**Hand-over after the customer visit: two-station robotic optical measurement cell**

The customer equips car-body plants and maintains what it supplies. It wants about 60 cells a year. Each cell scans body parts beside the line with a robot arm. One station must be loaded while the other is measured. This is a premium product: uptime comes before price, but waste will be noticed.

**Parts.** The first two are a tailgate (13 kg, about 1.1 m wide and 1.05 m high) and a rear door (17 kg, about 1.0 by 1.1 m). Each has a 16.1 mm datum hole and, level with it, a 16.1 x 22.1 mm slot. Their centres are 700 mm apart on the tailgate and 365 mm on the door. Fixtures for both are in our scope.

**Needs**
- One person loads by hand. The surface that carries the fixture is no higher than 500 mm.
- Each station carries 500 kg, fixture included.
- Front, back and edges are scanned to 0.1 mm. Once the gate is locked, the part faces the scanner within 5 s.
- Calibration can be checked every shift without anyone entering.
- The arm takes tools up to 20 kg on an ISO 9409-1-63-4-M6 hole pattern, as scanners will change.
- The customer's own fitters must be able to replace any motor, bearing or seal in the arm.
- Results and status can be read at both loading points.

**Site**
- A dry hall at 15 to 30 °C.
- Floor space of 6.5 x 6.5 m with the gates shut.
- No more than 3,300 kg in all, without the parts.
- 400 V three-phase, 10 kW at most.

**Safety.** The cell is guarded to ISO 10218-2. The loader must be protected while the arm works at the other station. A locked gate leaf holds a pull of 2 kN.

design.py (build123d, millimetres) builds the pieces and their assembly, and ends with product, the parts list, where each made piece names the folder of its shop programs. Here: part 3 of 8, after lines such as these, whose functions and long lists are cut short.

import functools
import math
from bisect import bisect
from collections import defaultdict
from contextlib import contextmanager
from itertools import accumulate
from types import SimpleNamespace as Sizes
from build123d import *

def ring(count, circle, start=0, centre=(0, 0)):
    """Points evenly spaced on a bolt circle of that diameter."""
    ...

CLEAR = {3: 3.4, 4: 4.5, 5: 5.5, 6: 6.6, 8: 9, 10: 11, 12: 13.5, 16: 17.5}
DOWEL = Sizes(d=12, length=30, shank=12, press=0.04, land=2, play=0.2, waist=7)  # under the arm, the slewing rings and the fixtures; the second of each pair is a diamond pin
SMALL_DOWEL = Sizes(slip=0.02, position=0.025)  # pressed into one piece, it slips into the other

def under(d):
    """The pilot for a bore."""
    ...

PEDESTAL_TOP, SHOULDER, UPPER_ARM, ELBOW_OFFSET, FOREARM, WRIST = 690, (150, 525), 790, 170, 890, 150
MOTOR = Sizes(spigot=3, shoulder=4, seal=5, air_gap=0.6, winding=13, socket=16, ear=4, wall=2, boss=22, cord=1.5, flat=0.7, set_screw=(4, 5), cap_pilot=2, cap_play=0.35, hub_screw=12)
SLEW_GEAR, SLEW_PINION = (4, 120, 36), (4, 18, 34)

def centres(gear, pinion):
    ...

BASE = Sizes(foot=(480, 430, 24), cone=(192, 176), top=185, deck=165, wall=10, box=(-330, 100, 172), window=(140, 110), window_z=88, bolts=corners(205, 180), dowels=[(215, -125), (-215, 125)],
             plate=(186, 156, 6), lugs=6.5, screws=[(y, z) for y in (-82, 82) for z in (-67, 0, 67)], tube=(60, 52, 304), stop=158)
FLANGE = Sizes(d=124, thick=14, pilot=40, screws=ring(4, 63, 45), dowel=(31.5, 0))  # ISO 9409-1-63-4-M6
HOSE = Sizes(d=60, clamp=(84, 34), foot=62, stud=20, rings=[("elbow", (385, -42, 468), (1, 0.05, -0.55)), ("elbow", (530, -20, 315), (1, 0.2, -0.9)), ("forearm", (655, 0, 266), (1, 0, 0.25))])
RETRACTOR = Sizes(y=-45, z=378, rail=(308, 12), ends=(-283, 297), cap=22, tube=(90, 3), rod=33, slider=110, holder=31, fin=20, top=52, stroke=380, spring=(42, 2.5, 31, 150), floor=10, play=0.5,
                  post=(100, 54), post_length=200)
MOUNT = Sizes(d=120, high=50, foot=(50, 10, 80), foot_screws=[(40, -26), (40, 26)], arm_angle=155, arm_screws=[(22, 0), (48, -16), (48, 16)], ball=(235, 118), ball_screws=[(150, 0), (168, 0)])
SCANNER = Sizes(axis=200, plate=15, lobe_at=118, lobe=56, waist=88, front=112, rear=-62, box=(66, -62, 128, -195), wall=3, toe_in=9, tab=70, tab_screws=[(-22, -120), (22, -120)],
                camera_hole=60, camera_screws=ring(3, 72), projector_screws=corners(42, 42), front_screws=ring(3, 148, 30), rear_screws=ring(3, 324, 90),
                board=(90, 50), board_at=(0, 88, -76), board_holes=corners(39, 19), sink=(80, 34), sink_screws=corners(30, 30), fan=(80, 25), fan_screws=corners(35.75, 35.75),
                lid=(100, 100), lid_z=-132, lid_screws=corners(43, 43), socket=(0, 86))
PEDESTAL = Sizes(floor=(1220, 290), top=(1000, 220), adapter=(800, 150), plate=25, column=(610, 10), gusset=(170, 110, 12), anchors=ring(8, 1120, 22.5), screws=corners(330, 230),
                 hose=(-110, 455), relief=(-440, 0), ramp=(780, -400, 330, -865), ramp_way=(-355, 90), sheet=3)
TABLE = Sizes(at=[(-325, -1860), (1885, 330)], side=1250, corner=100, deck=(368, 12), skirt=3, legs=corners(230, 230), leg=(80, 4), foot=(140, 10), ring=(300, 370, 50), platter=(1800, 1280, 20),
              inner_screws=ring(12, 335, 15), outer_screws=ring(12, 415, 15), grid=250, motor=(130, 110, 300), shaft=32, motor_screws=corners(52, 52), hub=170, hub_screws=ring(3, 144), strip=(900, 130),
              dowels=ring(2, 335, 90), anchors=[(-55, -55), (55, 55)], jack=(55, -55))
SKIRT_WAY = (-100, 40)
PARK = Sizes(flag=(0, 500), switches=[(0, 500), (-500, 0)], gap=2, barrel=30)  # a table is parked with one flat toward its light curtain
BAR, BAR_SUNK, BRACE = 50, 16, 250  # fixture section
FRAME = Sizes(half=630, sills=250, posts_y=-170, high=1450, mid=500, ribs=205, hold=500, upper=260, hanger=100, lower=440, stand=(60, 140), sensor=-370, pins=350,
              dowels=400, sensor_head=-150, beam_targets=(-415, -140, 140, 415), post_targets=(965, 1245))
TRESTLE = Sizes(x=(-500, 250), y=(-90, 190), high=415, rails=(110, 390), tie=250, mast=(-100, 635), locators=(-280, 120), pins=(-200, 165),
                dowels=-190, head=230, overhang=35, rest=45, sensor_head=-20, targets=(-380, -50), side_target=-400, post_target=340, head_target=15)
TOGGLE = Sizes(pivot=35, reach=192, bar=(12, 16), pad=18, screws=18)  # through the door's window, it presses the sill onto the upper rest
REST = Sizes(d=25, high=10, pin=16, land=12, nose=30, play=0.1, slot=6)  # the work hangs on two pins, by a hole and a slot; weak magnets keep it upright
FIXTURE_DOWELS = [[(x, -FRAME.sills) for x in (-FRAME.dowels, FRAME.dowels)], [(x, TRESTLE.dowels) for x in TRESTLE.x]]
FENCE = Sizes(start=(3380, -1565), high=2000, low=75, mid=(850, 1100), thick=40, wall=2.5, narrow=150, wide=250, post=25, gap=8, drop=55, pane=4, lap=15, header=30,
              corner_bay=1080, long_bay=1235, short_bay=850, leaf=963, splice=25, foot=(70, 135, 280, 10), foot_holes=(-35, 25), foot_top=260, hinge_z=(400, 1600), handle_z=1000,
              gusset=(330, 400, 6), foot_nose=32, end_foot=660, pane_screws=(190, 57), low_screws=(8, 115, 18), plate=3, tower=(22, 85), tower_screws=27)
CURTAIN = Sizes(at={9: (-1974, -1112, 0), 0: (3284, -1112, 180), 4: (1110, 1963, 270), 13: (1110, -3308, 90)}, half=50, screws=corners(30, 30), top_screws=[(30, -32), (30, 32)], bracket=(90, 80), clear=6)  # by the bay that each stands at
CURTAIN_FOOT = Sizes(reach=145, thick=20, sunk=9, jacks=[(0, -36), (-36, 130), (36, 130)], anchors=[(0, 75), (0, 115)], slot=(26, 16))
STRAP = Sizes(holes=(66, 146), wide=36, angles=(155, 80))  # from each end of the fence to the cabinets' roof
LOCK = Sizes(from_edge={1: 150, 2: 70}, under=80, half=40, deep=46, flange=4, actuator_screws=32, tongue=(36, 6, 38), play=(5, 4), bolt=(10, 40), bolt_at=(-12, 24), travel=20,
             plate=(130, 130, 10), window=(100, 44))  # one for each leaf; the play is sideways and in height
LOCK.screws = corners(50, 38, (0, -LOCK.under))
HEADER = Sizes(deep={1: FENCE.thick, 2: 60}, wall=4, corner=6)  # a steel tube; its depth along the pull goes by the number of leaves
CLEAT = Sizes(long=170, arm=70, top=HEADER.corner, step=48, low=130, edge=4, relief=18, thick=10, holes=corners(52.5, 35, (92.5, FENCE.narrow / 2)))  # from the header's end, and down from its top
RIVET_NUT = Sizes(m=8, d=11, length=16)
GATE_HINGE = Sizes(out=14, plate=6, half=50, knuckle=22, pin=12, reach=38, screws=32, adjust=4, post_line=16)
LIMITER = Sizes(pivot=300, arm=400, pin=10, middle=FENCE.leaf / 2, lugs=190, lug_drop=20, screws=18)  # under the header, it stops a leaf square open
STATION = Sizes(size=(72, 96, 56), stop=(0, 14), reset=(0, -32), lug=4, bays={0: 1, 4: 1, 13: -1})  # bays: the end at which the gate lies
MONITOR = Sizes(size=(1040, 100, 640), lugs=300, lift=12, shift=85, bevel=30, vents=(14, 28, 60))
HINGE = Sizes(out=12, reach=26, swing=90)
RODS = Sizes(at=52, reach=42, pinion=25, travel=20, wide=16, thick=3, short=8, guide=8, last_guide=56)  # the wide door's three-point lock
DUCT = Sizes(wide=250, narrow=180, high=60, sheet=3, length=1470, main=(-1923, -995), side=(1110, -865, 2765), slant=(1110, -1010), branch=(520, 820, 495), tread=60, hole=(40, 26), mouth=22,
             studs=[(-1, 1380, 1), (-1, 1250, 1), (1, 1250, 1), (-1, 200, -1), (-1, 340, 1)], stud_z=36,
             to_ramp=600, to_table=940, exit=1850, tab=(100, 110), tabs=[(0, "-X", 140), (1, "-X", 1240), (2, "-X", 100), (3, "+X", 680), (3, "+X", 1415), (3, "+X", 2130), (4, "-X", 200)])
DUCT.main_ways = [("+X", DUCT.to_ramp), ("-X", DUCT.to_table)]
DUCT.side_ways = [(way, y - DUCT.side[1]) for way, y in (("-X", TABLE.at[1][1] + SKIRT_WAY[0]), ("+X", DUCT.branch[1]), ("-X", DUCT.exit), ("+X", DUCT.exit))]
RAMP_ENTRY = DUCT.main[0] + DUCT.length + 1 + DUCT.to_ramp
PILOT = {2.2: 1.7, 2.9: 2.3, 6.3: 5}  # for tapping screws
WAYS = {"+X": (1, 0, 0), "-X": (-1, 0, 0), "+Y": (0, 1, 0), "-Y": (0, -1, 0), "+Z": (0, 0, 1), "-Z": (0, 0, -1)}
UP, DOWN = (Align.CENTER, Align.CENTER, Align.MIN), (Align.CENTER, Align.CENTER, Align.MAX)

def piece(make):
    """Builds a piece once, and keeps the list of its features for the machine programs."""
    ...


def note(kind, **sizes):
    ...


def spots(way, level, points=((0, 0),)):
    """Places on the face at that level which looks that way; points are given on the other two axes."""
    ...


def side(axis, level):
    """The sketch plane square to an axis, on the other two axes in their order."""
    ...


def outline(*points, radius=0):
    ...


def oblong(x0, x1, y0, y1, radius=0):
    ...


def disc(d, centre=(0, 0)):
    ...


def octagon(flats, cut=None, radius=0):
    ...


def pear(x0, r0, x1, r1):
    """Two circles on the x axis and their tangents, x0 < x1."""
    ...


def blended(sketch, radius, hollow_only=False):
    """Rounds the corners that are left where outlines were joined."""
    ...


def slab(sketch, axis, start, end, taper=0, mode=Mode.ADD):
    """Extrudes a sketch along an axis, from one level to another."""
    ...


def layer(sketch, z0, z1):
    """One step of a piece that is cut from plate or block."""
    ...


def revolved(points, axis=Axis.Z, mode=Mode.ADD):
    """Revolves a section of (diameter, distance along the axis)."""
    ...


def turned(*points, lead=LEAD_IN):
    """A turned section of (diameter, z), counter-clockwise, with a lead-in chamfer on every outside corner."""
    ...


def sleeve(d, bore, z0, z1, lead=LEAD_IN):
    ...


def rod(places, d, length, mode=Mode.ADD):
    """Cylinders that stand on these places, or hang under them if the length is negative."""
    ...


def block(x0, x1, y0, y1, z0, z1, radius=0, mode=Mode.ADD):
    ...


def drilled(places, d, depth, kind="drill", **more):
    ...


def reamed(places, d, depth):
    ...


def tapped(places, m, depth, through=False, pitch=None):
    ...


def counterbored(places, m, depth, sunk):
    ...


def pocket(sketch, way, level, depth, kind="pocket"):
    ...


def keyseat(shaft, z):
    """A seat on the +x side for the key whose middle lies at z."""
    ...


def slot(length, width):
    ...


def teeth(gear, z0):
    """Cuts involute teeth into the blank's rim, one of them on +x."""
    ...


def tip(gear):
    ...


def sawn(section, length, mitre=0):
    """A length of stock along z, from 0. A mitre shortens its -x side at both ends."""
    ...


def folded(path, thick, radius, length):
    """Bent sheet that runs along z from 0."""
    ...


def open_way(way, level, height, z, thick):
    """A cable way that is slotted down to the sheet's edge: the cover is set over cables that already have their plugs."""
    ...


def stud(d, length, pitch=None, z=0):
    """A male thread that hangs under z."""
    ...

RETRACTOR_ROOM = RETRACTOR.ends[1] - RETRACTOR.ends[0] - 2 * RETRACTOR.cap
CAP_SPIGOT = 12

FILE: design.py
@piece
def make_retractor_spring():
    d, wire, _, _ = RETRACTOR.spring
    with BuildPart() as part:
        sleeve(d, d - 2 * wire, 0, RETRACTOR_ROOM - 2 * CAP_SPIGOT - RETRACTOR.floor, 0)
    return part.part


@piece
def make_post(d, length, m):
    with BuildPart() as part:
        sawn({"type": "round", "d": d}, length)
        tapped(spots("+Z", length) + spots("-Z", 0), m, 2 * m + 4)
    return part.part


@piece
def make_hose_clamp(size, grips=True):
    """The hose runs along x. A clamp's rib sits in a corrugation; through a guide the hose slides."""
    (d, width), axis = size.clamp, spots("+X", -size.clamp[1] / 2, [(0, size.foot)])
    with BuildPart() as part:
        rod(axis, d, width)
        rod([Pos(0, 0, 0)], width - 4, size.foot - 20)
        block(-width / 3, width / 3, -9, 9, size.foot, size.foot + d / 2 + 12, 3)
        bore, rib = size.d + (3 if grips else 6), [(size.d + 3, -1), (size.d, -1), (size.d, 1), (size.d + 3, 1)]
        revolved([(0, -width), (bore, -width), *rib * grips, (bore, width), (0, width)], Axis((0, 0, size.foot), (1, 0, 0)), Mode.SUBTRACT)
        stud(10, size.stud)
    return part.part


@piece
def make_hose_ring():
    """Clips into the corrugations, and takes the wear where the hose rubs."""
    with BuildPart() as part:
        turned((HOSE.d, -12), (HOSE.d + 12, -12), (HOSE.d + 18, -6), (HOSE.d + 18, 6), (HOSE.d + 12, 12), (HOSE.d, 12))
    return part.part


@piece
def make_ball_joint():
    """Its lug lies under z = 0, toward -x."""
    at, d = MOUNT.ball
    with BuildPart() as part:
        with Locations((0, 0, -10)):
            Sphere(d / 2)
        block(-100, 100, -100, 100, -58, 38, mode=Mode.INTERSECT)
        rod([Pos(0, 0, -20)], d + 6, 20)
        block(MOUNT.ball_screws[0][0] - at - 12, 0, -20, 20, -20, 0, 6)
        drilled(spots("+Z", 38), HOSE.d + 3, 96)
        tapped(spots("+Z", 0, [(x - at, y) for x, y in MOUNT.ball_screws]), 6, 20, through=True)
    return part.part


@piece
def make_hose_bracket():
    (root, _), (far, _) = MOUNT.arm_screws[0], MOUNT.ball_screws[1]
    with BuildPart() as part:
        layer(outline((root - 8, -10), (root + 18, -28), (MOUNT.d / 2, -28), (far + 7, -16), (far + 7, 16), (MOUNT.d / 2, 28), (root + 18, 28), (root - 8, 10), radius=6), 0, 8)
        drilled(spots("+Z", 8, MOUNT.arm_screws + MOUNT.ball_screws), CLEAR[6], 8)
    return part.part


# ================================================================ scanner: z is the way it looks, +y points away from the flange
LOBES, LOBE_CAPS = ring(3, 2 * SCANNER.lobe_at, 90), ring(3, 2 * SCANNER.lobe_at + 16, 90)[1:]


def turned_by(points, angle, centre=(0, 0)):
    return [(centre[0] + v.X, centre[1] + v.Y) for v in (Vector(p).rotate(Axis.Z, angle) for p in points)]


CAMERA_SCREWS = [p for k, lobe in enumerate(LOBES) for p in turned_by(SCANNER.camera_screws, 90 + 120 * k, lobe)]


@functools.cache
def trefoil(inset=0):
    arms = [Rot(0, 0, 90 + 120 * k) * pear(0, SCANNER.waist - 14 - inset, SCANNER.lobe_at, SCANNER.lobe - inset) for k in range(3)]
    return blended(arms[0] + arms[1:], 70 + inset)


@piece
def make_scanner_mount():
    with BuildPart() as part:
        turned((24, -5), (under(FLANGE.pilot), -5), (under(FLANGE.pilot), 0), (MOUNT.d - 6, 0), (MOUNT.d, 12), (MOUNT.d, MOUNT.high), (24, MOUNT.high))
        counterbored(spots("+Z", MOUNT.high, FLANGE.screws), 6, MOUNT.high, MOUNT.high - 16)
        tapped(spots("+Z", MOUNT.high, MOUNT.foot_screws), 8, 18)
        tapped(spots("+Z", MOUNT.high, turned_by(MOUNT.arm_screws, MOUNT.arm_angle)), 6, 19)
        reamed(spots("-Z", 0, [FLANGE.dowel]), 6 + SMALL_DOWEL.slip, 9)
    return part.part


@piece
def make_scanner_foot():
    leg, wall, length = MOUNT.foot
    with BuildPart() as part:
        sawn({"type": "angle", "w": leg, "h": leg, "wall": wall}, length)
        drilled(spots("+Y", wall, [(x - SCANNER.plate / 2, length / 2 + y) for x, y in MOUNT.foot_screws]), CLEAR[8], wall)
        tapped(spots("+X", wall, [(SCANNER.axis + y - MOUNT.high, length / 2 + x) for x, y in SCANNER.tab_screws]), 6, wall, through=True)
    return part.part


@piece
def make_scanner_frame():
    t, (bx, by, _) = SCANNER.plate, SCANNER.board_at
    with BuildPart() as part:
        layer(blended(trefoil() + oblong(-SCANNER.tab / 2, SCANNER.tab / 2, MOUNT.high - SCANNER.axis, 0, 5), 2, True), 0, t)
        drilled(spots("+Z", t, LOBES), SCANNER.camera_hole, t)
        drilled(spots("+Z", t), 76, t)
        drilled(spots("+Z", t, SCANNER.tab_screws), CLEAR[6], t)
        tapped(spots("+Z", t, CAMERA_SCREWS + SCANNER.projector_screws + SCANNER.front_screws + SCANNER.rear_screws), 4, t, through=True)
        tapped(spots("+Z", t, [(bx + x, by + y) for x, y in SCANNER.board_holes]), 3, t, through=True)
    return part.part


@piece
def make_camera():
    """On its tilt mount, toed in toward -x."""
    lean = Rot(0, -SCANNER.toe_in, 0)
    with BuildPart() as part:
        rod([Pos(0, 0, 0)], 84, 6)
        rod([lean], 46, 78)
        rod([lean * Pos(0, 0, 58)], 52, 26)
        with Locations(lean):
            Box(32, 32, 52, align=DOWN)
        drilled([lean * Pos(0, 0, 84)], 42, 5)
        drilled(spots("+Z", 6, SCANNER.camera_screws), CLEAR[4], 6)
    return part.part


@piece
def make_projector():
    with BuildPart() as part:
        block(-48, 48, -48, 48, -6, 0, 6)
        block(-37, 37, -37, 37, -100, -6, 6)
        turned((0, 0), (70, 0), (70, 80), (74, 82), (74, 104), (64, 104), (64, 99), (0, 99), lead=1)
        drilled(spots("-Z", -6, SCANNER.projector_screws), CLEAR[4], 6)
        tapped(spots("-Z", -100, SCANNER.sink_screws), 4, 16)
    return part.part


@piece
def make_heat_sink():
    (wide, high), fins = SCANNER.sink, (-39, -20, -10, 0, 10, 20, 39)
    comb = [p for x in fins[::-1] for p in ((x + 1, 6), (x + 1, high), (x - 1, high), (x - 1, 6))]
    with BuildPart() as part:
        sawn({"type": "polygon", "outline": [(-wide / 2, 0), (wide / 2, 0), *comb[1:-1]], "holes": []}, wide)
        drilled(spots("+Y", 6, [(x, wide / 2 + y) for x, y in SCANNER.sink_screws]), CLEAR[4], 6)
    return part.part


@piece
def make_fan():
    wide, deep = SCANNER.fan
    with BuildPart() as part:
        block(-wide / 2, wide / 2, -wide / 2, wide / 2, 0, deep, 4)
        sleeve_room = disc(wide - 4) - disc(34) - [Rot(0, 0, a) * oblong(-40, 40, -2, 2) for a in (0, 60, 120)]
        slab(sleeve_room, "Z", 0, deep, mode=Mode.SUBTRACT)
        tapped(spots("-Z", 0, SCANNER.fan_screws), 4, 10)
    return part.part


@piece
def make_scanner_board():
    x, y = SCANNER.board[0] / 2, SCANNER.board[1] / 2
    with BuildPart() as part:
        layer(oblong(-x, x, -y, y), 0, 1.6)
        drilled(spots("+Z", 1.6, SCANNER.board_holes), 3.2, 1.6)
    return part.part


@piece
def make_standoff(length):
    with BuildPart() as part:
        slab(outline(*ring(6, 6.3)), "Z", 0, length)
        stud(3, 6)
        tapped(spots("+Z", length), 3, 10)
    return part.part


@piece
def make_front_shell():
    low, high, wall = SCANNER.plate, SCANNER.front, SCANNER.wall
    with BuildPart() as part:
        loft([side("Z", low) * trefoil(), side("Z", high - 14) * trefoil(4), side("Z", high) * trefoil(13)], ruled=True)
        loft([side("Z", low) * trefoil(wall), side("Z", high - 15) * trefoil(4 + wall), side("Z", high - wall) * trefoil(13 + wall)], ruled=True, mode=Mode.SUBTRACT)
        rod(spots("+Z", low, SCANNER.front_screws), 15, high - low - 2)
        counterbored(spots("+Z", high, SCANNER.front_screws), 4, high - low, high - low - 6)
        drilled(spots("+Z", high, ring(3, 2 * SCANNER.lobe_at - 30, 90)), 58, wall)
        drilled(spots("+Z", high), 78, wall)
    return part.part


@piece
def make_rear_shell():
    (half, low, high, back), wall, (lid_x, lid_z) = SCANNER.box, SCANNER.wall, SCANNER.lid
    with BuildPart() as part:
        for inset, mode in ((0, Mode.ADD), (wall, Mode.SUBTRACT)):
            loft([side("Z", 0) * trefoil(inset), side("Z", SCANNER.rear + inset) * trefoil(4 + inset)], mode=mode)
            loft([side("Z", -30) * oblong(inset - half + 14, half - 14 - inset, low + inset, high - inset, 14 - inset),
                  side("Z", SCANNER.rear - 8) * oblong(inset - half, half - inset, low + inset, high - inset, 14 - inset),
                  side("Z", back + inset) * oblong(inset - half, half - inset, low + 8 + inset, high - inset, 14 - inset)], ruled=True, mode=mode)
        rod(spots("-Z", 0, SCANNER.rear_screws), 14, -SCANNER.rear - 1)
        counterbored(spots("-Z", SCANNER.rear, SCANNER.rear_screws), 4, -SCANNER.rear, -SCANNER.rear - 6)
        lid_screws = spots("+Y", high, [(x, SCANNER.lid_z + z) for x, z in SCANNER.lid_screws])
        rod(spots("-Z", SCANNER.rear, LOBE_CAPS) + lid_screws, 8, -wall - 5)
        pocket(oblong(12 - lid_x / 2, lid_x / 2 - 12, SCANNER.lid_z - lid_z / 2 + 12, SCANNER.lid_z + lid_z / 2 - 12, 8), "+Y", high, wall)
        drilled(spots("-Z", SCANNER.rear, LOBE_CAPS) + lid_screws, PILOT[2.9], wall + 5)
        drilled(spots("-Z", back, SCANNER.fan_screws), CLEAR[4], wall)
        drilled(spots("-Z", back, [SCANNER.socket]), 22.4, wall)
        for k in range(-3, 4):
            pocket(Pos(0, 9 * k) * slot(66 - 2.5 * k * k, 5), "-Z", back, wall)
        for k in range(6):
            slab(Pos(0, -105 - 11 * k) * slot(60, 5), "X", -half, half, mode=Mode.SUBTRACT)
    return part.part


@piece
def make_scanner_lid():
    x, y = SCANNER.lid[0] / 2, SCANNER.lid[1] / 2
    with BuildPart() as part:
        layer(oblong(-x, x, -y, y, 8), 0, 3)
        drilled(spots("+Z", 3, SCANNER.lid_screws), CLEAR[3], 3)
    return part.part


@piece
def make_lobe_cap():
    with BuildPart() as part:
        turned((CLEAR[3], 0), (14, 0), (14, 25), (46, 24), (68, 15), (76, 0), (84, 0), (82, 8), (72, 19), (50, 28), (16, 31), (7, 31), (7, 3), (CLEAR[3], 3), lead=0)
    return part.part


# ================================================================ pedestal
COLUMN = PEDESTAL_TOP - 3 * PEDESTAL.plate


def box_section(w, h, wall, r=2):
    return {"type": "box", "w": w, "h": h, "wall": wall, "r": r}


@piece
def make_floor_plate():
    with BuildPart() as part:
        layer(octagon(*PEDESTAL.floor, 10), 0, PEDESTAL.plate)
        drilled(spots("+Z", PEDESTAL.plate, PEDESTAL.anchors), 26, PEDESTAL.plate)
    return part.part


@piece
def make_column():
    with BuildPart() as part:
        sawn({"type": "tube", "d": PEDESTAL.column[0], "wall": PEDESTAL.column[1]}, COLUMN)
    return part.part


@piece
def make_column_gusset():
    low, high, thick = PEDESTAL.gusset
    with BuildPart() as part:
        layer(outline((15, 0), (low, 0), (high, COLUMN), (15, COLUMN), (0, COLUMN - 15), (0, 15)), 0, thick)
    return part.part


@piece
def make_pedestal_top():
    with BuildPart() as part:
        layer(octagon(*PEDESTAL.top, 10), 0, PEDESTAL.plate)
        drilled(spots("+Z", PEDESTAL.plate), 200, PEDESTAL.plate)
        tapped(spots("+Z", PEDESTAL.plate, PEDESTAL.screws), 16, PEDESTAL.plate, through=True)
        tapped(spots("+Z", PEDESTAL.plate, [PEDESTAL.hose, PEDESTAL.relief]), 10, PEDESTAL.plate, through=True)
    return part.part


@piece
def make_adapter_plate():
    with BuildPart() as part:
        layer(octagon(*PEDESTAL.adapter, 10), 0, PEDESTAL.plate)
        drilled(spots("+Z", PEDESTAL.plate, PEDESTAL.screws), CLEAR[16], PEDESTAL.plate)
        reamed(spots("+Z", PEDESTAL.plate, BASE.dowels), DOWEL.d, PEDESTAL.plate)
        tapped(spots("+Z", PEDESTAL.plate, BASE.bolts), 16, PEDESTAL.plate, through=True)
    return part.part


def ramp_ways():
    """Where the arm's cables come in from the duct, and go out under the pedestal's top."""
    (wide, rear, _, front), (x, z) = PEDESTAL.ramp, PEDESTAL.ramp_way
    return spots("-X", front, [(DUCT.hole[1], wide / 2 + RAMP_ENTRY)]) + spots("+X", rear, [(z, wide / 2 + x)])


@piece
def make_ramp():
    """The cover over the cables between the pedestal and the duct, drawn with the floor's y as x."""
    wide, rear, high, front = PEDESTAL.ramp
    with BuildPart() as part:
        folded([(rear, PEDESTAL.plate), (rear, high), (front, DUCT.high), (front, 0)], PEDESTAL.sheet, PEDESTAL.sheet, wide)
        for way, place in zip(("-X", "+X"), ramp_ways()):
            open_way(way, *place.position, PEDESTAL.sheet)
    return part.part


@piece
def make_ramp_cheek():
    _, rear, high, front = PEDESTAL.ramp
    step = PEDESTAL.ramp[0] / 2 + PEDESTAL.floor[1] - PEDESTAL.floor[0] - 12
    with BuildPart() as part:
        layer(outline((rear, PEDESTAL.plate), (rear, high), (front, DUCT.high), (front, 0), (step, 0), (step, PEDESTAL.plate)), 0, PEDESTAL.sheet)
    return part.part


# ================================================================ rotary tables
DECK_TOP = sum(TABLE.deck)
PLATTER_TOP = DECK_TOP + TABLE.ring[2] + TABLE.platter[2]
TABLE_MOTOR = (centres(SLEW_GEAR, SLEW_PINION), 0)
PINION_AT = TABLE.deck[1] + 6  # over the motor's flange
SKIRT_SCREWS = {"-Y": (-420, -140, 140, 420), "-X": (-100,), "+X": (-100,)}
STRIP_SCREWS = (-TABLE.strip[0] / 2 - 10, TABLE.strip[0] / 2 + 10)


def skirt_screws(half, z):
    return [place for way, along in SKIRT_SCREWS.items() for place in spots(way, sum(WAYS[way]) * half, [(u, z) for u in along])]


@piece
def make_table_deck():
    half, thick = TABLE.side / 2 - TABLE.skirt, TABLE.deck[1]
    with BuildPart() as part:
        layer(oblong(-half, half, -half, half, TABLE.corner - TABLE.skirt), 0, thick)
        drilled(spots("+Z", thick), 200, thick)
        drilled(spots("+Z", thick, [TABLE_MOTOR]), TABLE.motor[1] + 0.3, thick)
        drilled(spots("+Z", thick, TABLE.inner_screws), CLEAR[10], thick)
        reamed(spots("+Z", thick, TABLE.dowels), DOWEL.d, thick)  # jigged from the motor's bore, they set the gears' centres
        tapped(spots("+Z", thick, PARK.switches), 12, thick, through=True, pitch=1)
        tapped(spots("+Z", thick, [(TABLE_MOTOR[0] + x, y) for x, y in TABLE.motor_screws]), 8, thick, through=True)
        tapped([Rot(0, 0, spin) * place for spin in (0, 180) for place in skirt_screws(half, thick / 2)], 4, 11)
    return part.part


@piece
def make_table_skirt():
    half, low = TABLE.side / 2, TABLE.foot[1]
    with BuildPart() as part:
        folded([(-half, 0), (-half, -half), (half, -half), (half, 0)], TABLE.skirt, TABLE.corner - TABLE.skirt, DECK_TOP - low)
        tapped(spots("-Y", -half, [(x, TABLE.strip[1] - low) for x in STRIP_SCREWS]), 4, TABLE.skirt, through=True)
        drilled(spots("-Y", -half, [(0, TABLE.strip[1] - low)]), 12, TABLE.skirt)
        drilled(spots("-X", -half, [(SKIRT_WAY[0], SKIRT_WAY[1] - low)]), DUCT.hole[0], TABLE.skirt)
        drilled(skirt_screws(half, DECK_TOP - TABLE.deck[1] / 2 - low), CLEAR[4], TABLE.skirt)
    return part.part


@piece
def make_table_leg():
    with BuildPart() as part:
        sawn(box_section(TABLE.leg[0], *TABLE.leg, 2 * TABLE.leg[1]), TABLE.deck[0] - TABLE.foot[1])
    return part.part


@piece
def make_table_foot():
    wide, thick = TABLE.foot
    with BuildPart() as part:
        layer(oblong(-wide / 2, wide / 2, -wide / 2, wide / 2, 8), 0, thick)
        drilled(spots("+Z", thick, TABLE.anchors), 14, thick)
        drilled(spots("+Z", thick), 10, thick)  # vents the welded leg
        tapped(spots("+Z", thick, [TABLE.jack]), 12, thick, through=True)
    return part.part


@piece
def make_slewing_ring(outer):
    bore, race, high = TABLE.ring
    with BuildPart() as part:
        if outer:
            turned((race + 0.2, 6), (tip(SLEW_GEAR), 6), (tip(SLEW_GEAR), 6 + SLEW_GEAR[2]), (450, 6 + SLEW_GEAR[2]), (450, high), (race + 0.2, high), (race + 0.2, 35), (race + 20.2, 25), (race + 0.2, 15))
            counterbored(spots("-Z", 6, TABLE.outer_screws), 10, high - 6, 11)
            teeth(SLEW_GEAR, 6)
        else:
            turned((bore, 0), (race, 0), (race, 15), (race + 20, 25), (race, 35), (race, high - 6), (bore, high - 6))
            tapped(spots("-Z", 0, TABLE.inner_screws), 10, 27)
            reamed(spots("-Z", 0, TABLE.dowels), DOWEL.d, 20)
    return part.part


@piece
def make_table_motor():
    wide, pilot, length = TABLE.motor
    with BuildPart() as part:
        block(-wide / 2, wide / 2, -wide / 2, wide / 2, -12, 0, 10)
        rod([Pos(0, 0, 0)], pilot, 8)
        rod([Pos(0, 0, 0)], pilot + 10, -130)
        block(-50, 50, -50, 50, 40 - length, -130, 12)
        rod([Pos(0, 0, 40 - length)], 84, -40)
        rod(spots("+X", 50, [(0, 70 - length)]), 26, 30)
        drilled(spots("+Z", 8), TABLE.shaft + 0.2, 60)
        drilled(spots("+Z", 0, TABLE.motor_screws), CLEAR[8], 12)
    return part.part


@piece
def make_table_motor_shaft():
    end = PINION_AT + SLEW_PINION[2] - 0.5
    with BuildPart() as part:
        turned((0, -51.8), (TABLE.shaft, -51.8), (TABLE.shaft, 9), (TABLE.shaft + 10, 9), (TABLE.shaft + 10, PINION_AT), (TABLE.shaft, PINION_AT), (TABLE.shaft, end), (0, end), lead=0.3)
        keyseat(TABLE.shaft, PINION_AT + SLEW_PINION[2] / 2)
        tapped(spots("+Z", end), 8, 20)
    return part.part


@piece
def make_platter():
    d, flats, thick = TABLE.platter
    grid = [(TABLE.grid * i, TABLE.grid * j) for i in range(-3, 4) for j in range(-2, 3) if (i or j) and math.hypot(i, j) * TABLE.grid < d / 2 - 60]
    with BuildPart() as part:
        layer(disc(d) & oblong(-d, d, -flats / 2, flats / 2), 0, thick)
        drilled(spots("+Z", thick), TABLE.hub - 50, thick)
        tapped(spots("+Z", thick, grid + TABLE.outer_screws), 10, thick, through=True)
        tapped(spots("+Z", thick, TABLE.hub_screws), 5, 12)
        reamed(spots("+Z", thick, sum(FIXTURE_DOWELS, [])), DOWEL.d, thick)
    return part.part


@piece
def make_hub_cover():
    with BuildPart() as part:
        layer(disc(TABLE.hub), 0, 4)
        drilled(spots("+Z", 4, TABLE.hub_screws), CLEAR[5], 4)
        tapped(spots("+Z", 4), MOTOR.socket, 4, through=True, pitch=1.5)
    return part.part

@piece
def make_light_strip():
    with BuildPart() as part:
        block(-TABLE.strip[0] / 2, TABLE.strip[0] / 2, -9, 9, 0, 10, 4)
        block(STRIP_SCREWS[0] - 8, STRIP_SCREWS[1] + 8, -7, 7, 0, 3, 4)
        drilled(spots("+Z", 3, [(STRIP_SCREWS[0], 0)]), CLEAR[4], 3)
        slab(Pos(STRIP_SCREWS[1], 0) * slot(CLEAR[4] + 3, CLEAR[4]), "Z", 0, 3, mode=Mode.SUBTRACT)
        rod([Pos(0, 0, 0)], 9.6, -12)  # the lead's relief
    return part.part


@piece
def make_park_switch():
    """Stands in the deck, z = 0, and looks up at the flag under the platter."""
    with BuildPart() as part:
        slab(outline(*ring(6, 19.6)), "Z", 0, 4)
        rod([Pos(0, 0, 0)], 12, TABLE.ring[2] - REST.high - PARK.gap)
        stud(12, PARK.barrel, 1)
    return part.part


# ================================================================ fixtures: bars along z
BRACE_LEG = BRACE / math.sqrt(2)


@piece
def make_bar(length, across=(), down=(), sunk=(), ends=True, dowels=(), clamp=()):
    """Screws cross it along x and along y; the sunk ones come from -y, and a clamp's from -x."""
    with BuildPart() as part:
        sawn({"type": "rect", "w": BAR, "h": BAR}, length)
        for way, holes in (("+X", across), ("+Y", down)):
            drilled(spots(way, BAR / 2, [(0, z) for z in holes]), CLEAR[10], BAR)
        counterbored(spots("-Y", -BAR / 2, [(0, z) for z in sunk]), 10, BAR, BAR_SUNK)
        reamed(spots("+Y", BAR / 2, [(0, z) for z in dowels]), DOWEL.d, BAR)
        tapped(spots("-X", -BAR / 2, [(0, z) for z in clamp]), 6, 16)
        if ends:
            tapped(spots("+Z", length) + spots("-Z", 0), 10, 27)
    return part.part


def make_frame_sill():
    x = FRAME.half + BAR / 2
    return make_bar(2 * x, [x + u for u in (-FRAME.half, -FRAME.ribs, FRAME.ribs, FRAME.half)], [x - FRAME.hold, x + FRAME.hold], ends=False,
                    dowels=[x - FRAME.dowels, x + FRAME.dowels])


def make_frame_rib():
    y = FRAME.sills - BAR / 2
    return make_bar(2 * y, sunk=[y + FRAME.posts_y, y + FRAME.posts_y + BAR / 2 + BRACE_LEG])


def make_frame_post():
    length = FRAME.high - BAR
    return make_bar(length, [FRAME.mid - BAR, length - BAR - BRACE_LEG, length - BAR / 2], [BRACE_LEG])


def make_top_beam():
    x = FRAME.half - BAR / 2
    return make_bar(2 * x, down=[BRACE_LEG, x - FRAME.upper, x + FRAME.upper, 2 * x - BRACE_LEG, x + FRAME.sensor])


def make_mid_beam():
    x = FRAME.half - BAR / 2
    return make_bar(2 * x, [x + sign * u for sign in (-1, 1) for u in (FRAME.lower, FRAME.pins)] + [x + FRAME.sensor_head])


def make_hanger():
    return make_bar(FRAME.hanger, [FRAME.hanger / 2])


def make_trestle_foot():
    y = TABLE.grid + BAR / 2
    return make_bar(2 * y, down=[BAR / 2, 2 * y - BAR / 2], sunk=[y + v for v in TRESTLE.y], ends=False, dowels=[y + TRESTLE.dowels])


def make_trestle_post():
    return make_bar(TRESTLE.high - BAR, [z - BAR for z in (*TRESTLE.rails, TRESTLE.rails[1] - BAR / 2 - BRACE_LEG)], [TRESTLE.tie - BAR])


def make_trestle_rail():
    start, length = TRESTLE.x[0] + BAR / 2, TRESTLE.x[1] - TRESTLE.x[0] - BAR
    return make_bar(length, [x - start for x in (*TRESTLE.locators, *TRESTLE.pins, TRESTLE.sensor_head)], [BRACE_LEG, TRESTLE.mast[0] - start, length - BRACE_LEG])


def make_trestle_tie():
    return make_bar(TRESTLE.y[1] - TRESTLE.y[0] - BAR)


def make_mast():
    return make_bar(TRESTLE.mast[1], down=[TRESTLE.mast[1] - TRESTLE.rest])


def make_mast_head():
    return make_bar(TRESTLE.head, down=[TRESTLE.overhang], ends=False, clamp=[TRESTLE.overhang - TOGGLE.screws, TRESTLE.overhang + TOGGLE.screws])


@piece
def make_brace():
    with BuildPart() as part:
        sawn({"type": "rect", "w": BAR, "h": BAR}, BRACE, 45)
        tapped([Location(Plane((0, 0, z), (0, 1, 0), (-1, 0, way))) for z, way in ((0, -1), (BRACE, 1))], 10, 24)
    return part.part


@piece
def make_rest():
    """A pot magnet, or a plain pad."""
    with BuildPart() as part:
        turned((0, 0), (REST.d, 0), (REST.d, REST.high), (0, REST.high))
        stud(10, 14)
    return part.part


@piece
def make_locating_pin():
    with BuildPart() as part:
        turned((0, 0), (REST.d, 0), (REST.d, REST.high), (REST.pin, REST.high), (REST.pin, REST.high + REST.land), (5, REST.high + REST.nose), (0, REST.high + REST.nose))
        stud(10, 14)
    return part.part


@piece
def make_target_plate():
    """Carries the reference marks by which the scanner joins its shots, so that a table's angle and play don't enter the measurement."""
    with BuildPart() as part:
        block(-75, 75, -23, 23, 0, 2, 3)
    return part.part


def locating_holes(xs, z):
    """The work's datum hole, and the slot that takes up its scatter in pitch."""
    d = REST.pin + REST.play
    for hole in (disc(d, (xs[0], z)), Pos(xs[1], z) * slot(d + REST.slot, d)):
        slab(hole, "Y", -400, 0, mode=Mode.SUBTRACT)


@piece
def make_eye_bolt():
    """DIN 580 M10."""
    with BuildPart() as part:
        turned((0, 0), (25, 0), (20, 8), (0, 8), lead=0)
        with Locations(Pos(0, 0, 23) * Rot(90, 0, 0)):
            Torus(17.5, 5)
        stud(10, 17)
    return part.part


@piece
def make_part_sensor():
    """Works the inductive head behind the part, and reports the part and the fixture's number; a lamp shows each."""
    with BuildPart() as part:
        block(-30, 30, -25, 25, 0, 70, 6)
        block(-24, 24, -20, 20, 70, 190, 8)
        for z in (100, 150):
            drilled(spots("-Y", -20, [(0, z)]), 24, 3)
        tapped(spots("-Z", 0), 10, 23)
    return part.part


@piece
def make_sensor_head():
    """Stands 4 short of the rests, half its range."""
    with BuildPart() as part:
        turned((0, 0), (REST.d, 0), (REST.d, REST.high - 4), (0, REST.high - 4))
        stud(10, 14)
    return part.part


@piece
def make_clamp_base():
    """Stands on z = 0, with +y up; its bridge stops the open arm."""  # the toggle's links are left out
    (wide, deep), h = TOGGLE.bar, BAR / 2
    with BuildPart() as part:
        block(-h, h, -h, h, 0, 6, 4)
        for sign in (-1, 1):
            slab(oblong(-14, h, 0, TOGGLE.pivot + 14, 5), "X", sign * (wide / 2 + 0.1), sign * (wide / 2 + 5))
        block(-wide / 2 - 1, wide / 2 + 1, deep / 2 + 2, h, 0, TOGGLE.pivot - deep / 2)
        rod(spots("+X", -wide / 2 - 6, [(0, TOGGLE.pivot)]), 8, wide + 12)
        drilled(spots("+Z", 6, [(-TOGGLE.screws, 0), (TOGGLE.screws, 0)]), CLEAR[6], 6)
    return part.part


@piece
def make_clamp_arm():
    (wide, deep), z, reach, drop = TOGGLE.bar, TOGGLE.pivot, TOGGLE.reach, TRESTLE.rest + BAR / 2
    hook = outline((deep / 2, z), (deep / 2, reach + deep), (-drop - 12, reach + deep), (-drop - 12, reach), (-deep / 2, reach), (-deep / 2, z))
    with BuildPart() as part:
        slab(hook + disc(deep, (0, z)) - disc(8.1, (0, z)), "X", -wide / 2, wide / 2)
        rod(spots("+Y", 0, [(0, z + 50)]), 18, 100)
        tapped(spots("-Z", reach, [(0, -drop)]), 6, deep, through=True)
    return part.part


@piece
def make_clamp_pad():
    """Is drawn free, 1 into the door."""
    with BuildPart() as part:
        turned((0, 0), (20, 0), (20, TOGGLE.pad - 3), (10, TOGGLE.pad), (0, TOGGLE.pad), lead=0)
        stud(6, 14)
    return part.part


@piece
def make_tailgate():
    """The work: an inner panel as it stands in the frame, z from the platter."""  # the pressing is hollow
    near, far = (FRAME.posts_y - BAR / 2 - length - REST.high for length in FRAME.stand)
    rim = outline((-470, 400), (0, 375), (470, 400), (555, 640), (535, 1000), (470, 1340), (250, 1420), (-250, 1420), (-470, 1340), (-535, 1000), (-555, 640), radius=60)
    window = outline((-440, 900), (0, 880), (440, 900), (415, 1220), (300, 1280), (-300, 1280), (-415, 1220), radius=45)
    field = outline((-440, 465), (440, 465), (510, 650), (500, 850), (130, 840), (90, 760), (-90, 760), (-130, 840), (-500, 850), (-510, 650), radius=25)
    bead = outline((-495, 870), (495, 870), (460, 1270), (320, 1320), (-320, 1320), (-460, 1270), radius=45) - outline((-475, 800), (475, 800), (440, 1250), (312, 1304), (-312, 1304), (-440, 1250), radius=45)
    bow = lambda a, b: outline(*[(y - a, z) for y, z in ((far, 300), (far, 900), (near, 1300), (near, 1500))], *[(y - b, z) for y, z in ((near, 1500), (near, 1300), (far, 900), (far, 300))])
    with BuildPart() as part:
        slab(rim - window, "Y", -400, 0)
        slab(bow(0, 30), "X", -600, 600, mode=Mode.INTERSECT)
        with BuildPart(mode=Mode.SUBTRACT):
            slab(bead, "Y", -400, 0)
            slab(bow(22, 40), "X", -600, 600, mode=Mode.INTERSECT)
        slab(field - [oblong(x - 75, x + 75, 610, 720, 20) for x in (-300, 0, 300)], "Y", far - 30, far - 3, mode=Mode.SUBTRACT)
        for x in (-1, 1):
            slab(Pos(115 * x, 520) * Rot(0, 0, 90 + 15 * x) * slot(90, 18), "Y", far - 3, far - 18)
            slab(Pos(350 * x, 570) * Rot(0, 0, 20 * x) * slot(130, 16), "Y", far - 3, far - 10)
        for x, z, wide, high in [(x, 655, 110, 50) for x in (-300, 0, 300)] + [(0, 520, 150, 40), (0, 425, 40, 24), (130, 1345, 36, 30), (230, 1340, 70, 26), (-30, 795, 26, 26), (-450, 740, 26, 26), (450, 740, 26, 26)]:
            slab(oblong(x - wide / 2, x + wide / 2, z - high / 2, z + high / 2, 10), "Y", -400, 0, mode=Mode.SUBTRACT)
        locating_holes((-FRAME.pins, FRAME.pins), FRAME.mid)
    return part.part


@piece
def make_car_door():
    """The work: a rear door as it stands on the trestle, z from the platter."""  # the pressing is hollow
    back = TRESTLE.y[0] - BAR / 2 - FRAME.stand[1] - REST.high
    rim = outline((-342, 360), (222, 360), (415, 550), (605, 730), (585, 870), (425, 1060), (125, 1410), (-390, 1470), (-355, 835), radius=30)
    window = outline((-345, 1030), (405, 1030), (110, 1380), (-362, 1438), radius=20)
    with BuildPart() as part:
        slab(rim - window, "Y", back - 100, back)
        with BuildSketch(side("X", -500)):
            with BuildLine():
                Polyline((back - 20, 1030), (back - 20, 1500), (back, 1500), (back, 340), (back - 15, 340))
                ThreePointArc((back - 15, 340), (back - 55, 720), (back - 20, 1030))
            make_face()
        extrude(amount=1200, dir=(1, 0, 0), mode=Mode.INTERSECT)
        slab(Pos(390, 860) * slot(190, 70), "Y", back - 100, back - 30, mode=Mode.SUBTRACT)
        slab(oblong(300, 480, 848, 872, 10), "Y", back - 25, back - 62)
        locating_holes(TRESTLE.pins, TRESTLE.rails[1])
    return part.part


# ================================================================ fence: rails lie along z, +x is inside and +y up
def foot_places(length, shift=None):
    """Where feet, or a monitor, are screwed to a rail: at its ends, or about the middle of a corner bay."""
    return [FENCE.foot[0] / 2, length - FENCE.foot[0] / 2] if shift is None else [length / 2 + shift + z for z in (-MONITOR.lugs, MONITOR.lugs)]


END_FEET = [FENCE.foot[0] / 2, FENCE.end_foot]  # the last bay's second foot stands clear of the cabinet


def pane_screws(length):
    """Two toward each end of a mid rail: along the bay, and above the rail's middle."""
    inset, rise = FENCE.pane_screws
    return [(x, z) for x in (inset, length - inset) for z in (-rise, rise)]


def low_screws():
    """The row along each low rail on the left side: along the bay, and above the floor."""
    count, pitch, drop = FENCE.low_screws
    return [(FENCE.long_bay / 2 + pitch * (k - (count - 1) / 2), FENCE.low + FENCE.narrow - drop) for k in range(count)]


@piece
def make_rail(length, high, top=(), inside=(), outside=(), nuts=(), hinges=(), reversible=False):
    """nuts and hinges: the holes for rivet nuts, in its +x and its -y side."""
    with BuildPart() as part:
        sawn(box_section(FENCE.thick, high, FENCE.wall), length)
        for way in ("+Y", "-Y")[:1 + reversible]:
            drilled(spots(way, sum(WAYS[way]) * high / 2, [(0, z) for end in top for z in (end, length - end)]), PILOT[6.3], FENCE.wall + 2)
        drilled(spots("+X", FENCE.thick / 2, inside) + spots("-X", -FENCE.thick / 2, outside), PILOT[6.3], FENCE.wall + 2)
        drilled(spots("+X", FENCE.thick / 2, nuts) + spots("-Y", -high / 2, [(0, z) for z in hinges]), RIVET_NUT.d, FENCE.wall + 2)
    return part.part


def make_bay_rail(length, shift=None):
    return make_rail(length, FENCE.narrow, [FENCE.splice], [(y, z) for z in foot_places(length, shift) for y in FENCE.foot_holes])


def make_end_rail():
    return make_rail(FENCE.short_bay, FENCE.narrow, inside=[(y, z) for z in END_FEET for y in FENCE.foot_holes])


def make_side_rail():
    row = [(z - FENCE.low - FENCE.narrow / 2, x) for x, z in low_screws()]
    return make_rail(FENCE.long_bay, FENCE.narrow, inside=[(y, z) for z in foot_places(FENCE.long_bay) for y in FENCE.foot_holes] + row)


def make_cleat_rail(length, high, ends, monitor=None):
    """A top rail beside a gate, drilled at these ends for the header's cleat."""
    lugs = [] if monitor is None else [(y, z) for z in foot_places(length, monitor) for y in FENCE.foot_holes]
    nuts = [(high / 2 - down, length / 2 + end * (length / 2 - x)) for end in ends for x, down in CLEAT.holes]
    return make_rail(length, high, [FENCE.splice], lugs, nuts=nuts, reversible=len(ends) == 1 and not lugs)


def make_tower_rail():
    return make_cleat_rail(FENCE.short_bay, FENCE.wide, (-1, 1))


def make_leaf_rail(length, high, ends):
    """A leaf's top rail, drilled at these ends for the lock's actuator, and for the limiter's track."""
    y, x = high / 2 + FENCE.drop - FENCE.header / 2 - LOCK.under, length / 2 - LOCK.from_edge[len(ends)]
    track = [(high / 2 - LIMITER.lug_drop, LIMITER.middle + z) for z in (-LIMITER.lugs, LIMITER.lugs)]
    return make_rail(length, high, nuts=track + [(y, length / 2 + end * x + z) for end in ends for z in (-LOCK.actuator_screws, LOCK.actuator_screws)])


def make_mid_rail(length, station=False):
    holes = [(y, x - FENCE.thick) for x, y in pane_screws(length)]
    return make_rail(length - 2 * FENCE.thick, FENCE.mid[1] - FENCE.mid[0], inside=holes, outside=holes[2:] * station)


def hinge_levels(top_rail):
    """So placed that a bay's hinge stile, turned upside down, also serves the leaf."""
    upper = FENCE.hinge_z[1]
    return FENCE.low + FENCE.narrow + FENCE.high - top_rail - FENCE.drop - upper, upper


def hinge_screws(top_rail):
    return [z + v for z in hinge_levels(top_rail) for v in (-GATE_HINGE.screws, GATE_HINGE.screws)]


def make_stile(top_rail, hinged=False):
    low = FENCE.low + FENCE.narrow
    return make_rail(FENCE.high - top_rail - low, FENCE.thick, [FENCE.foot_top - low], hinges=[z - low for z in hinge_screws(top_rail)] * hinged)


def opening(leaf, count):
    return count * leaf + (count + 1) * FENCE.gap


def locks_at(leaf, count):
    first = FENCE.gap + leaf - LOCK.from_edge[count]
    return [first, opening(leaf, count) - first][:count]


def pivots_at(leaf, count):
    first = FENCE.gap / 2 + LIMITER.pivot
    return [first, opening(leaf, count) - first][:count]


@piece
def make_header(leaf, count):
    length, deep = opening(leaf, count), HEADER.deep[count]
    with BuildPart() as part:
        sawn(box_section(deep, FENCE.header, HEADER.wall, HEADER.corner), length)
        tapped(spots("+Y", FENCE.header / 2, [((deep - FENCE.thick) / 2, z) for z in (FENCE.splice, length - FENCE.splice)]), 6, HEADER.wall, through=True)
        tapped(spots("+X", deep / 2, [(0, x + z) for x in pivots_at(leaf, count) for z in (-LIMITER.screws, LIMITER.screws)]), 6, HEADER.wall, through=True)
    return part.part


@piece
def make_cleat():
    """Is welded to the header, which lies toward +x, and bolted to the inside of the next bay: a pull on a leaf presses it home."""
    c = CLEAT
    with BuildPart() as part:
        layer(outline((-c.long, -c.top), (-c.long, -c.low), (c.edge, -c.low), (c.edge, -c.step), (c.arm, -c.step), (c.arm, -c.top), radius=5), 0, c.thick)
        drilled(spots("+Z", c.thick, [(-x, -down) for x, down in c.holes]), CLEAR[RIVET_NUT.m], c.thick)
    return part.part


INNER_CORNER = FENCE.post - FENCE.thick * math.tan(math.pi / 8)  # what a corner post shows on the inside


@piece
def make_corner_cleat(hand):
    """The same, bent into a corner at the origin; the header lies toward +x (hand 1) or -x."""
    c = CLEAT
    way, inward = Vector(-hand, 1).normalized(), Vector(hand, 1).normalized()
    far = way * (c.long + INNER_CORNER)
    notch = (Plane(way * c.relief, (0, 0, 1), way.cross(Vector(0, 0, 1))) * oblong(-20, c.low - c.step, 0, 2 * c.arm, 5)).face()  # only the arm is bent
    with BuildPart() as part:
        folded([(far.X, far.Y), (0, 0), (hand * (c.arm + INNER_CORNER), 0)][::hand], c.thick, 1.5 * c.thick, c.low - c.top)
        note("notch", face=notch)
        extrude(notch, 2 * c.arm, both=True, mode=Mode.SUBTRACT)
        drilled([Location(Plane(way * (x + INNER_CORNER) + Vector(0, 0, c.low - down), z_dir=-inward)) for x, down in c.holes], CLEAR[RIVET_NUT.m], c.thick)
    return part.part


@piece
def make_lock_plate():
    """Is welded to the header. The leaf shuts against it, and the tongue passes through it into the lock, which a pull presses onto it."""
    (wide, low, thick), (x, y) = LOCK.plate, LOCK.window
    with BuildPart() as part:
        layer(oblong(-wide / 2, wide / 2, -low, FENCE.header / 2 - HEADER.corner, 6), 0, thick)
        pocket(oblong(-x / 2, x / 2, -LOCK.under - y / 2, y / 2 - LOCK.under, 6), "+Z", thick, thick)
        tapped(spots("+Z", thick, LOCK.screws), 6, thick, through=True)
    return part.part


@piece
def make_rivet_nut():
    with BuildPart() as part:  # its flush head and the bulb behind the wall are left out
        rod([Pos(0, 0, 0)], RIVET_NUT.d, -RIVET_NUT.length)
        tapped(spots("+Z", 0), RIVET_NUT.m, RIVET_NUT.length, through=True)
    return part.part


@piece
def make_pane(length, top_rail, feet=(), low_row=False):
    """Lies on the inside of its frame, so that a blow from within presses it home; it is notched round the feet."""
    inset, (wide, _, high, _) = FENCE.thick - FENCE.lap, FENCE.foot
    lap, row = (2 * FENCE.low_screws[2], low_screws()) if low_row else (FENCE.lap, [])
    sheet = oblong(inset, length - inset, FENCE.low + FENCE.narrow - lap, FENCE.high - top_rail + FENCE.lap)
    for x in feet:
        sheet -= oblong(x - wide / 2 - 2, x + wide / 2 + 2, 0, high + 3)
    with BuildPart() as part:
        layer(blended(sheet, 4), 0, FENCE.pane)
        drilled(spots("+Z", FENCE.pane, [(x, sum(FENCE.mid) / 2 + z) for x, z in pane_screws(length)] + row), 8, FENCE.pane)
    return part.part


def corner_outline(leg, inset=0):
    """A piece round one of the fence's 45 degree corners, with the outer corner at the origin."""
    mitre, far = math.tan(math.pi / 8), lambda x, y: turned_by([(x, y)], 45)[0]
    low, high = inset, FENCE.thick - inset
    return [(-leg, low), (-low * mitre, low), far(leg, low), far(leg, high), (-high * mitre, high), (-leg, high)]


@piece
def make_corner_post(hand=0):
    """With a hand, it carries the hinges of the gate that follows it (1) or comes before it (-1)."""
    with BuildPart() as part:
        sawn({"type": "polygon", "outline": corner_outline(FENCE.post), "holes": [corner_outline(FENCE.post - 3, 3)]}, FENCE.high - FENCE.low)
        if hand:
            holes = spots("-Y", 0, [(hand * (FENCE.post - GATE_HINGE.post_line), z - FENCE.low) for z in hinge_screws(FENCE.wide)])
            drilled([Rot(0, 0, 45 * (hand > 0)) * hole for hole in holes], RIVET_NUT.d, 5)
    return part.part


@piece
def make_splice(corner):
    reach, y = FENCE.splice + FENCE.post * corner, FENCE.thick / 2
    with BuildPart() as part:
        layer(outline(*corner_outline(reach + 12, 2), radius=3) if corner else oblong(-reach - 12, reach + 12, 2, FENCE.thick - 2, 3), 0, 3)
        drilled(spots("+Z", 3, [(-reach, y), *turned_by([(reach, y)], 45 * corner)]), 7, 3)
    return part.part


TOWER_SCREWS = [(-FENCE.tower_screws, 0), (FENCE.tower_screws, 0)]


@piece
def make_tower_bracket():
    """The splice between a gate's header and the bay toward +x, with a seat for the signal tower."""
    (x, y), reach, edge = FENCE.tower, FENCE.splice + 12, FENCE.thick - 2
    with BuildPart() as part:
        layer(outline((-reach, 2), (x + 38, 2), (x + 38, y + 40), (x - 38, y + 40), (x - 38, edge), (-reach, edge), radius=3), 0, FENCE.plate)
        drilled(spots("+Z", FENCE.plate, [(u, FENCE.thick / 2) for u in (-FENCE.splice, FENCE.splice)]), 7, FENCE.plate)
        drilled(spots("+Z", FENCE.plate, [FENCE.tower]), 12, FENCE.plate)
        tapped(spots("+Z", FENCE.plate, [(x + u, y + v) for u, v in TOWER_SCREWS]), 6, FENCE.plate, through=True)
    return part.part


@piece
def make_curtain_bracket():
    """Lies on the top rail toward -x, and roofs a light curtain's column without touching it; its holes catch the column only in a crash."""
    (reach, root), half = CURTAIN.bracket, CURTAIN.half
    with BuildPart() as part:
        layer(outline((-reach, -root), (-half, -root), (half, -half), (half, half), (-half, root), (-reach, root), radius=4), 0, FENCE.plate)
        drilled(spots("+Z", FENCE.plate, CURTAIN.top_screws), RODS.guide + 2 * CURTAIN.clear, FENCE.plate)
    return part.part


@piece
def make_strap():
    with BuildPart() as part:
        layer(Pos(STRAP.holes[1] / 2, 0) * slot(STRAP.holes[1] + STRAP.wide, STRAP.wide), 0, FENCE.plate)
        drilled(spots("+Z", FENCE.plate, [(x, 0) for x in (0, *STRAP.holes)]), 7, FENCE.plate)
    return part.part


@piece
def make_fence_foot():
    wide, reach, high, thick = FENCE.foot
    with BuildPart() as part:
        folded([(0, high), (0, 0), (reach, 0)], thick, 1.5 * thick, wide - 2)
        drilled(spots("-X", 0, [(FENCE.low + FENCE.narrow / 2 + y, wide / 2 - 1) for y in FENCE.foot_holes]), 7, thick)
        drilled(spots("-X", 0, [(FENCE.foot_top, z - 1) for z in (FENCE.thick / 2, wide - FENCE.thick / 2)]), 7, thick)  # into the stile, at either end of a bay
        drilled(spots("-Y", 0, [(reach - 35, wide / 2 - 1)]), 14, thick)
        pocket(oblong(reach - FENCE.foot_nose, reach + 1, -1, wide) - oblong(0, reach, 0, wide - 2, FENCE.foot_nose), "-Y", 0, thick, "notch")
    return part.part


@piece
def make_stay():
    """Steadies the post that carries the right gate."""
    long, high, thick = FENCE.gusset
    with BuildPart() as part:
        layer(outline((0, thick), (long, thick), (long, 30), (25, high), (0, high)), 0, thick)
    return part.part


@piece
def make_stay_sole():
    long, _, thick = FENCE.gusset
    with BuildPart() as part:
        layer(oblong(0, long + 10, -50, 10, 6), 0, thick)
        drilled(spots("+Z", thick, [(60, -28), (long - 30, -28)]), 14, thick)
    return part.part


@piece
def make_hinge_half(moving):
    """The door lies toward +x and +y; a lug stops it when it is square open."""
    with BuildPart() as part:
        if moving:
            sleeve(16, 8.2, 0.1, 40)
            block(5, HINGE.reach, 4, HINGE.out, 0.1, 40)
        else:
            turned((0, -40), (16, -40), (16, 0), (8, 0), (8, 40.1), (14, 40.1), (14, 44), (0, 44))
            block(-HINGE.reach, -5, 4, HINGE.out, -40, 0)
            slab(outline((-5, 0), (-5, -HINGE.reach), (HINGE.out, -HINGE.reach), (HINGE.out, -10), (5, 0)), "Z", -30, -2)
    return part.part


@piece
def make_gate_hinge(moving):
    """The leaf lies toward +x and +y. Level slots on the post and upright ones on the leaf set its lean and its height."""
    h, sign = GATE_HINGE, 1 if moving else -1
    line = FENCE.gap / 2 + (FENCE.thick / 2 if moving else (FENCE.thick / 2 + h.post_line) / 2)
    hole = Rot(0, 0, 90 * moving) * slot(CLEAR[RIVET_NUT.m] + 2 * h.adjust + 2 * (not moving), CLEAR[RIVET_NUT.m])
    with BuildPart() as part:
        slab(oblong(*sorted((9 * sign, h.reach * sign)), -h.half, h.half) - [Pos(sign * line, z) * hole for z in (-h.screws, h.screws)], "Y", h.out - h.plate, h.out)
        for low, high in [(0.1 - h.half / 2, h.half / 2 - 0.1)] if moving else [(-h.half, -h.half / 2), (h.half / 2, h.half)]:
            slab(disc(h.knuckle) + oblong(*sorted((0, sign * h.knuckle / 2)), 0, h.out), "Z", low, high)
        rod([Pos(0, 0, -h.half)], h.pin + 0.1 * moving, 2 * h.half, Mode.SUBTRACT if moving else Mode.ADD)
    return part.part


@piece
def make_limiter_bracket():
    """The limiter's three parts have z = 0 on the header's underside, and y = 0 in its middle."""
    y = FENCE.thick / 2
    with BuildPart() as part:
        slab(outline((-15, 0), (-15, -4), (y + 4, -4), (y + 4, 26), (y, 26), (y, 0)), "X", -30, 30)
        turned((0, -12.3), (16, -12.3), (16, -10.3), (LIMITER.pin, -10.3), (LIMITER.pin, -4), (0, -4), lead=0)
        drilled(spots("+Y", y + 4, [(x, FENCE.header / 2) for x in (-LIMITER.screws, LIMITER.screws)]), CLEAR[6], 4)
    return part.part


@piece
def make_limiter_arm():
    with BuildPart() as part:
        slab(Pos(LIMITER.arm / 2, 0) * slot(LIMITER.arm + 24, 24) - disc(LIMITER.pin + 0.1), "Z", -10.2, -4.2)
        rod([Pos(LIMITER.arm, 0, -10.2)], LIMITER.pin, -11)
    return part.part


@piece
def make_limiter_track():
    """The arm's pin meets the end of the groove when the leaf is square open."""
    y, top, offset = FENCE.thick / 2, FENCE.header - FENCE.drop, FENCE.thick / 2 + GATE_HINGE.out
    stop = math.sqrt(LIMITER.arm ** 2 - (LIMITER.pivot - offset) ** 2) - offset
    half = FENCE.gap / 2 + LIMITER.middle - stop + LIMITER.pin / 2
    with BuildPart() as part:
        block(-half - 12, half + 12, -10, 10, top, top + 11, 3)
        for x in (-LIMITER.lugs, LIMITER.lugs):
            slab(outline((0, top), (y, top), (y, top - 2 * LIMITER.lug_drop), (y + 5, top - 2 * LIMITER.lug_drop), (y + 5, top + 5), (0, top + 5)), "X", x - 25, x + 25)
            drilled(spots("+Y", y + 5, [(x, top - LIMITER.lug_drop)]), CLEAR[RIVET_NUT.m], 5)
        slab(slot(2 * half, LIMITER.pin + 0.2), "Z", top + 2, top + 11, mode=Mode.SUBTRACT)
    return part.part


@piece
def make_door_handle():
    with BuildPart() as part:
        slab((oblong(-70, 70, -50, 45, 20) & oblong(-80, 80, 0, 50)) - oblong(-58, 58, -50, 33, 10), "X", -8, 8)
    return part.part


@piece
def make_guard_lock():
    """Lies on the lock plate, z = 0; the bolt drops through the tongue."""
    (wide, thick, long), (d, length), (low, z), (u, v), y = LOCK.tongue, LOCK.bolt, LOCK.bolt_at, LOCK.play, -LOCK.under
    with BuildPart() as part:
        block(-60, 60, y - 48, y + 48, 0, 6, 4)
        block(-LOCK.half, LOCK.half, y - 25, y + 60, 0, LOCK.deep, 6)
        rod(spots("+Z", LOCK.deep, [(0, y)]), 32, 18)  # the escape release
        block(-wide / 2 - u, wide / 2 + u, y - thick / 2 - v, y + thick / 2 + v, 0, long + 2, mode=Mode.SUBTRACT)
        rod(spots("+Y", y + low, [(0, z)]), d + 0.1, length + LOCK.travel, Mode.SUBTRACT)
        drilled(spots("+Z", 6, LOCK.screws), CLEAR[6], 6)
    return part.part


@piece
def make_lock_actuator():
    (wide, thick, long), x, plate, (u, v), d = LOCK.tongue, LOCK.actuator_screws, LOCK.plate[2], LOCK.play, CLEAR[RIVET_NUT.m]
    with BuildPart() as part:
        slab(oblong(-x - 10, x + 10, -15, 15, 4) - [Pos(end, 0) * Rot(0, 0, 90) * slot(d + 2 * v, d) for end in (-x, x)], "Z", 0, LOCK.flange)
        block(-wide / 2, wide / 2, -thick / 2, thick / 2, LOCK.flange, plate + long)
        slab(Pos(0, plate + LOCK.bolt_at[1]) * slot(LOCK.bolt[0] + 2 * u + 1, LOCK.bolt[0] + 2), "Y", -thick, thick, mode=Mode.SUBTRACT)
    return part.part


@piece
def make_station(reset):
    """A button box with the stop's contacts in it; outside a gate it also has the button that asks for entry and resets."""
    (wide, high, deep), rise = STATION.size, FENCE.pane_screws[1]
    with BuildPart() as part:
        block(-12, 12, -rise - 9, rise + 9, 0, STATION.lug, 4)
        block(-wide / 2, wide / 2, -high / 2, high / 2, 0, deep, 6)
        rod(spots("+Z", deep, [STATION.reset] * reset), 22, 6)
        tapped(spots("+Z", deep, [STATION.stop]), 22, 16)
        drilled(spots("+Z", STATION.lug, [(0, -rise), (0, rise)]), 7, STATION.lug)
    return part.part


@piece
def make_light_curtain():
    """Its window looks along +x."""
    half = CURTAIN.half
    with BuildPart() as part:
        block(-half, half, -half, half, CURTAIN_FOOT.thick, FENCE.high - CURTAIN.clear, 8)
        block(half - 6, half, -16, 16, 150, FENCE.high - 40, mode=Mode.SUBTRACT)
        tapped(spots("+Z", FENCE.high - CURTAIN.clear, CURTAIN.top_screws), 5, 10)
        tapped(spots("-Z", CURTAIN_FOOT.thick, CURTAIN.screws), 8, 18)
        drilled(spots("-Z", CURTAIN_FOOT.thick, CURTAIN_FOOT.jacks[:1]), 14, 7)
    return part.part


@piece
def make_curtain_foot():
    """Of its three levelling screws, the one under the column sets the height, and the others plumb it; it turns in the slots of two M12 anchors, which then pull it down."""
    f, half = CURTAIN_FOOT, CURTAIN.half
    with BuildPart() as part:
        layer(oblong(-half, half, -half, f.reach, 8), 0, f.thick)
        for anchor in f.anchors:
            pocket(Pos(*anchor) * slot(*f.slot), "+Z", f.thick, f.thick)
        counterbored(spots("-Z", 0, CURTAIN.screws), 8, f.thick, f.sunk)
        tapped(spots("-Z", 0, f.jacks), 12, f.thick, through=True)
    return part.part


@piece
def make_monitor():
    """Its screen looks along -y, out of the cell."""
    (wide, deep, high), (count, pitch, first) = MONITOR.size, MONITOR.vents
    with BuildPart() as part:
        slab(oblong(-wide / 2, wide / 2, MONITOR.lift, MONITOR.lift + high), "Y", 0, deep)
        chamfer(part.faces().sort_by(Axis.Y)[-1].edges().sort_by(Axis.Z)[1:], MONITOR.bevel)
        slab(oblong(45 - wide / 2, wide / 2 - 45, MONITOR.lift + 50, MONITOR.lift + high - 50), "Y", 0, 4, mode=Mode.SUBTRACT)
        for x in (-1, 1):
            vents = [Pos(x * (first + k * pitch), high - 70) * Rot(0, 0, 90) * slot(70, pitch / 2) for k in range(count)]
            slab(Sketch([vent.face() for vent in vents]), "Y", deep - 8, deep, mode=Mode.SUBTRACT)
            slab(oblong(MONITOR.lugs * x - 30, MONITOR.lugs * x + 30, -125, 30, 6), "Y", FENCE.thick, FENCE.thick + 5)
        drilled(spots("+Y", FENCE.thick + 5, [(x, z - FENCE.narrow / 2) for x in foot_places(0, 0) for z in FENCE.foot_holes]), 7, 5)
    return part.part


TOWER_STEM, TOWER_LAMP = 150, 48
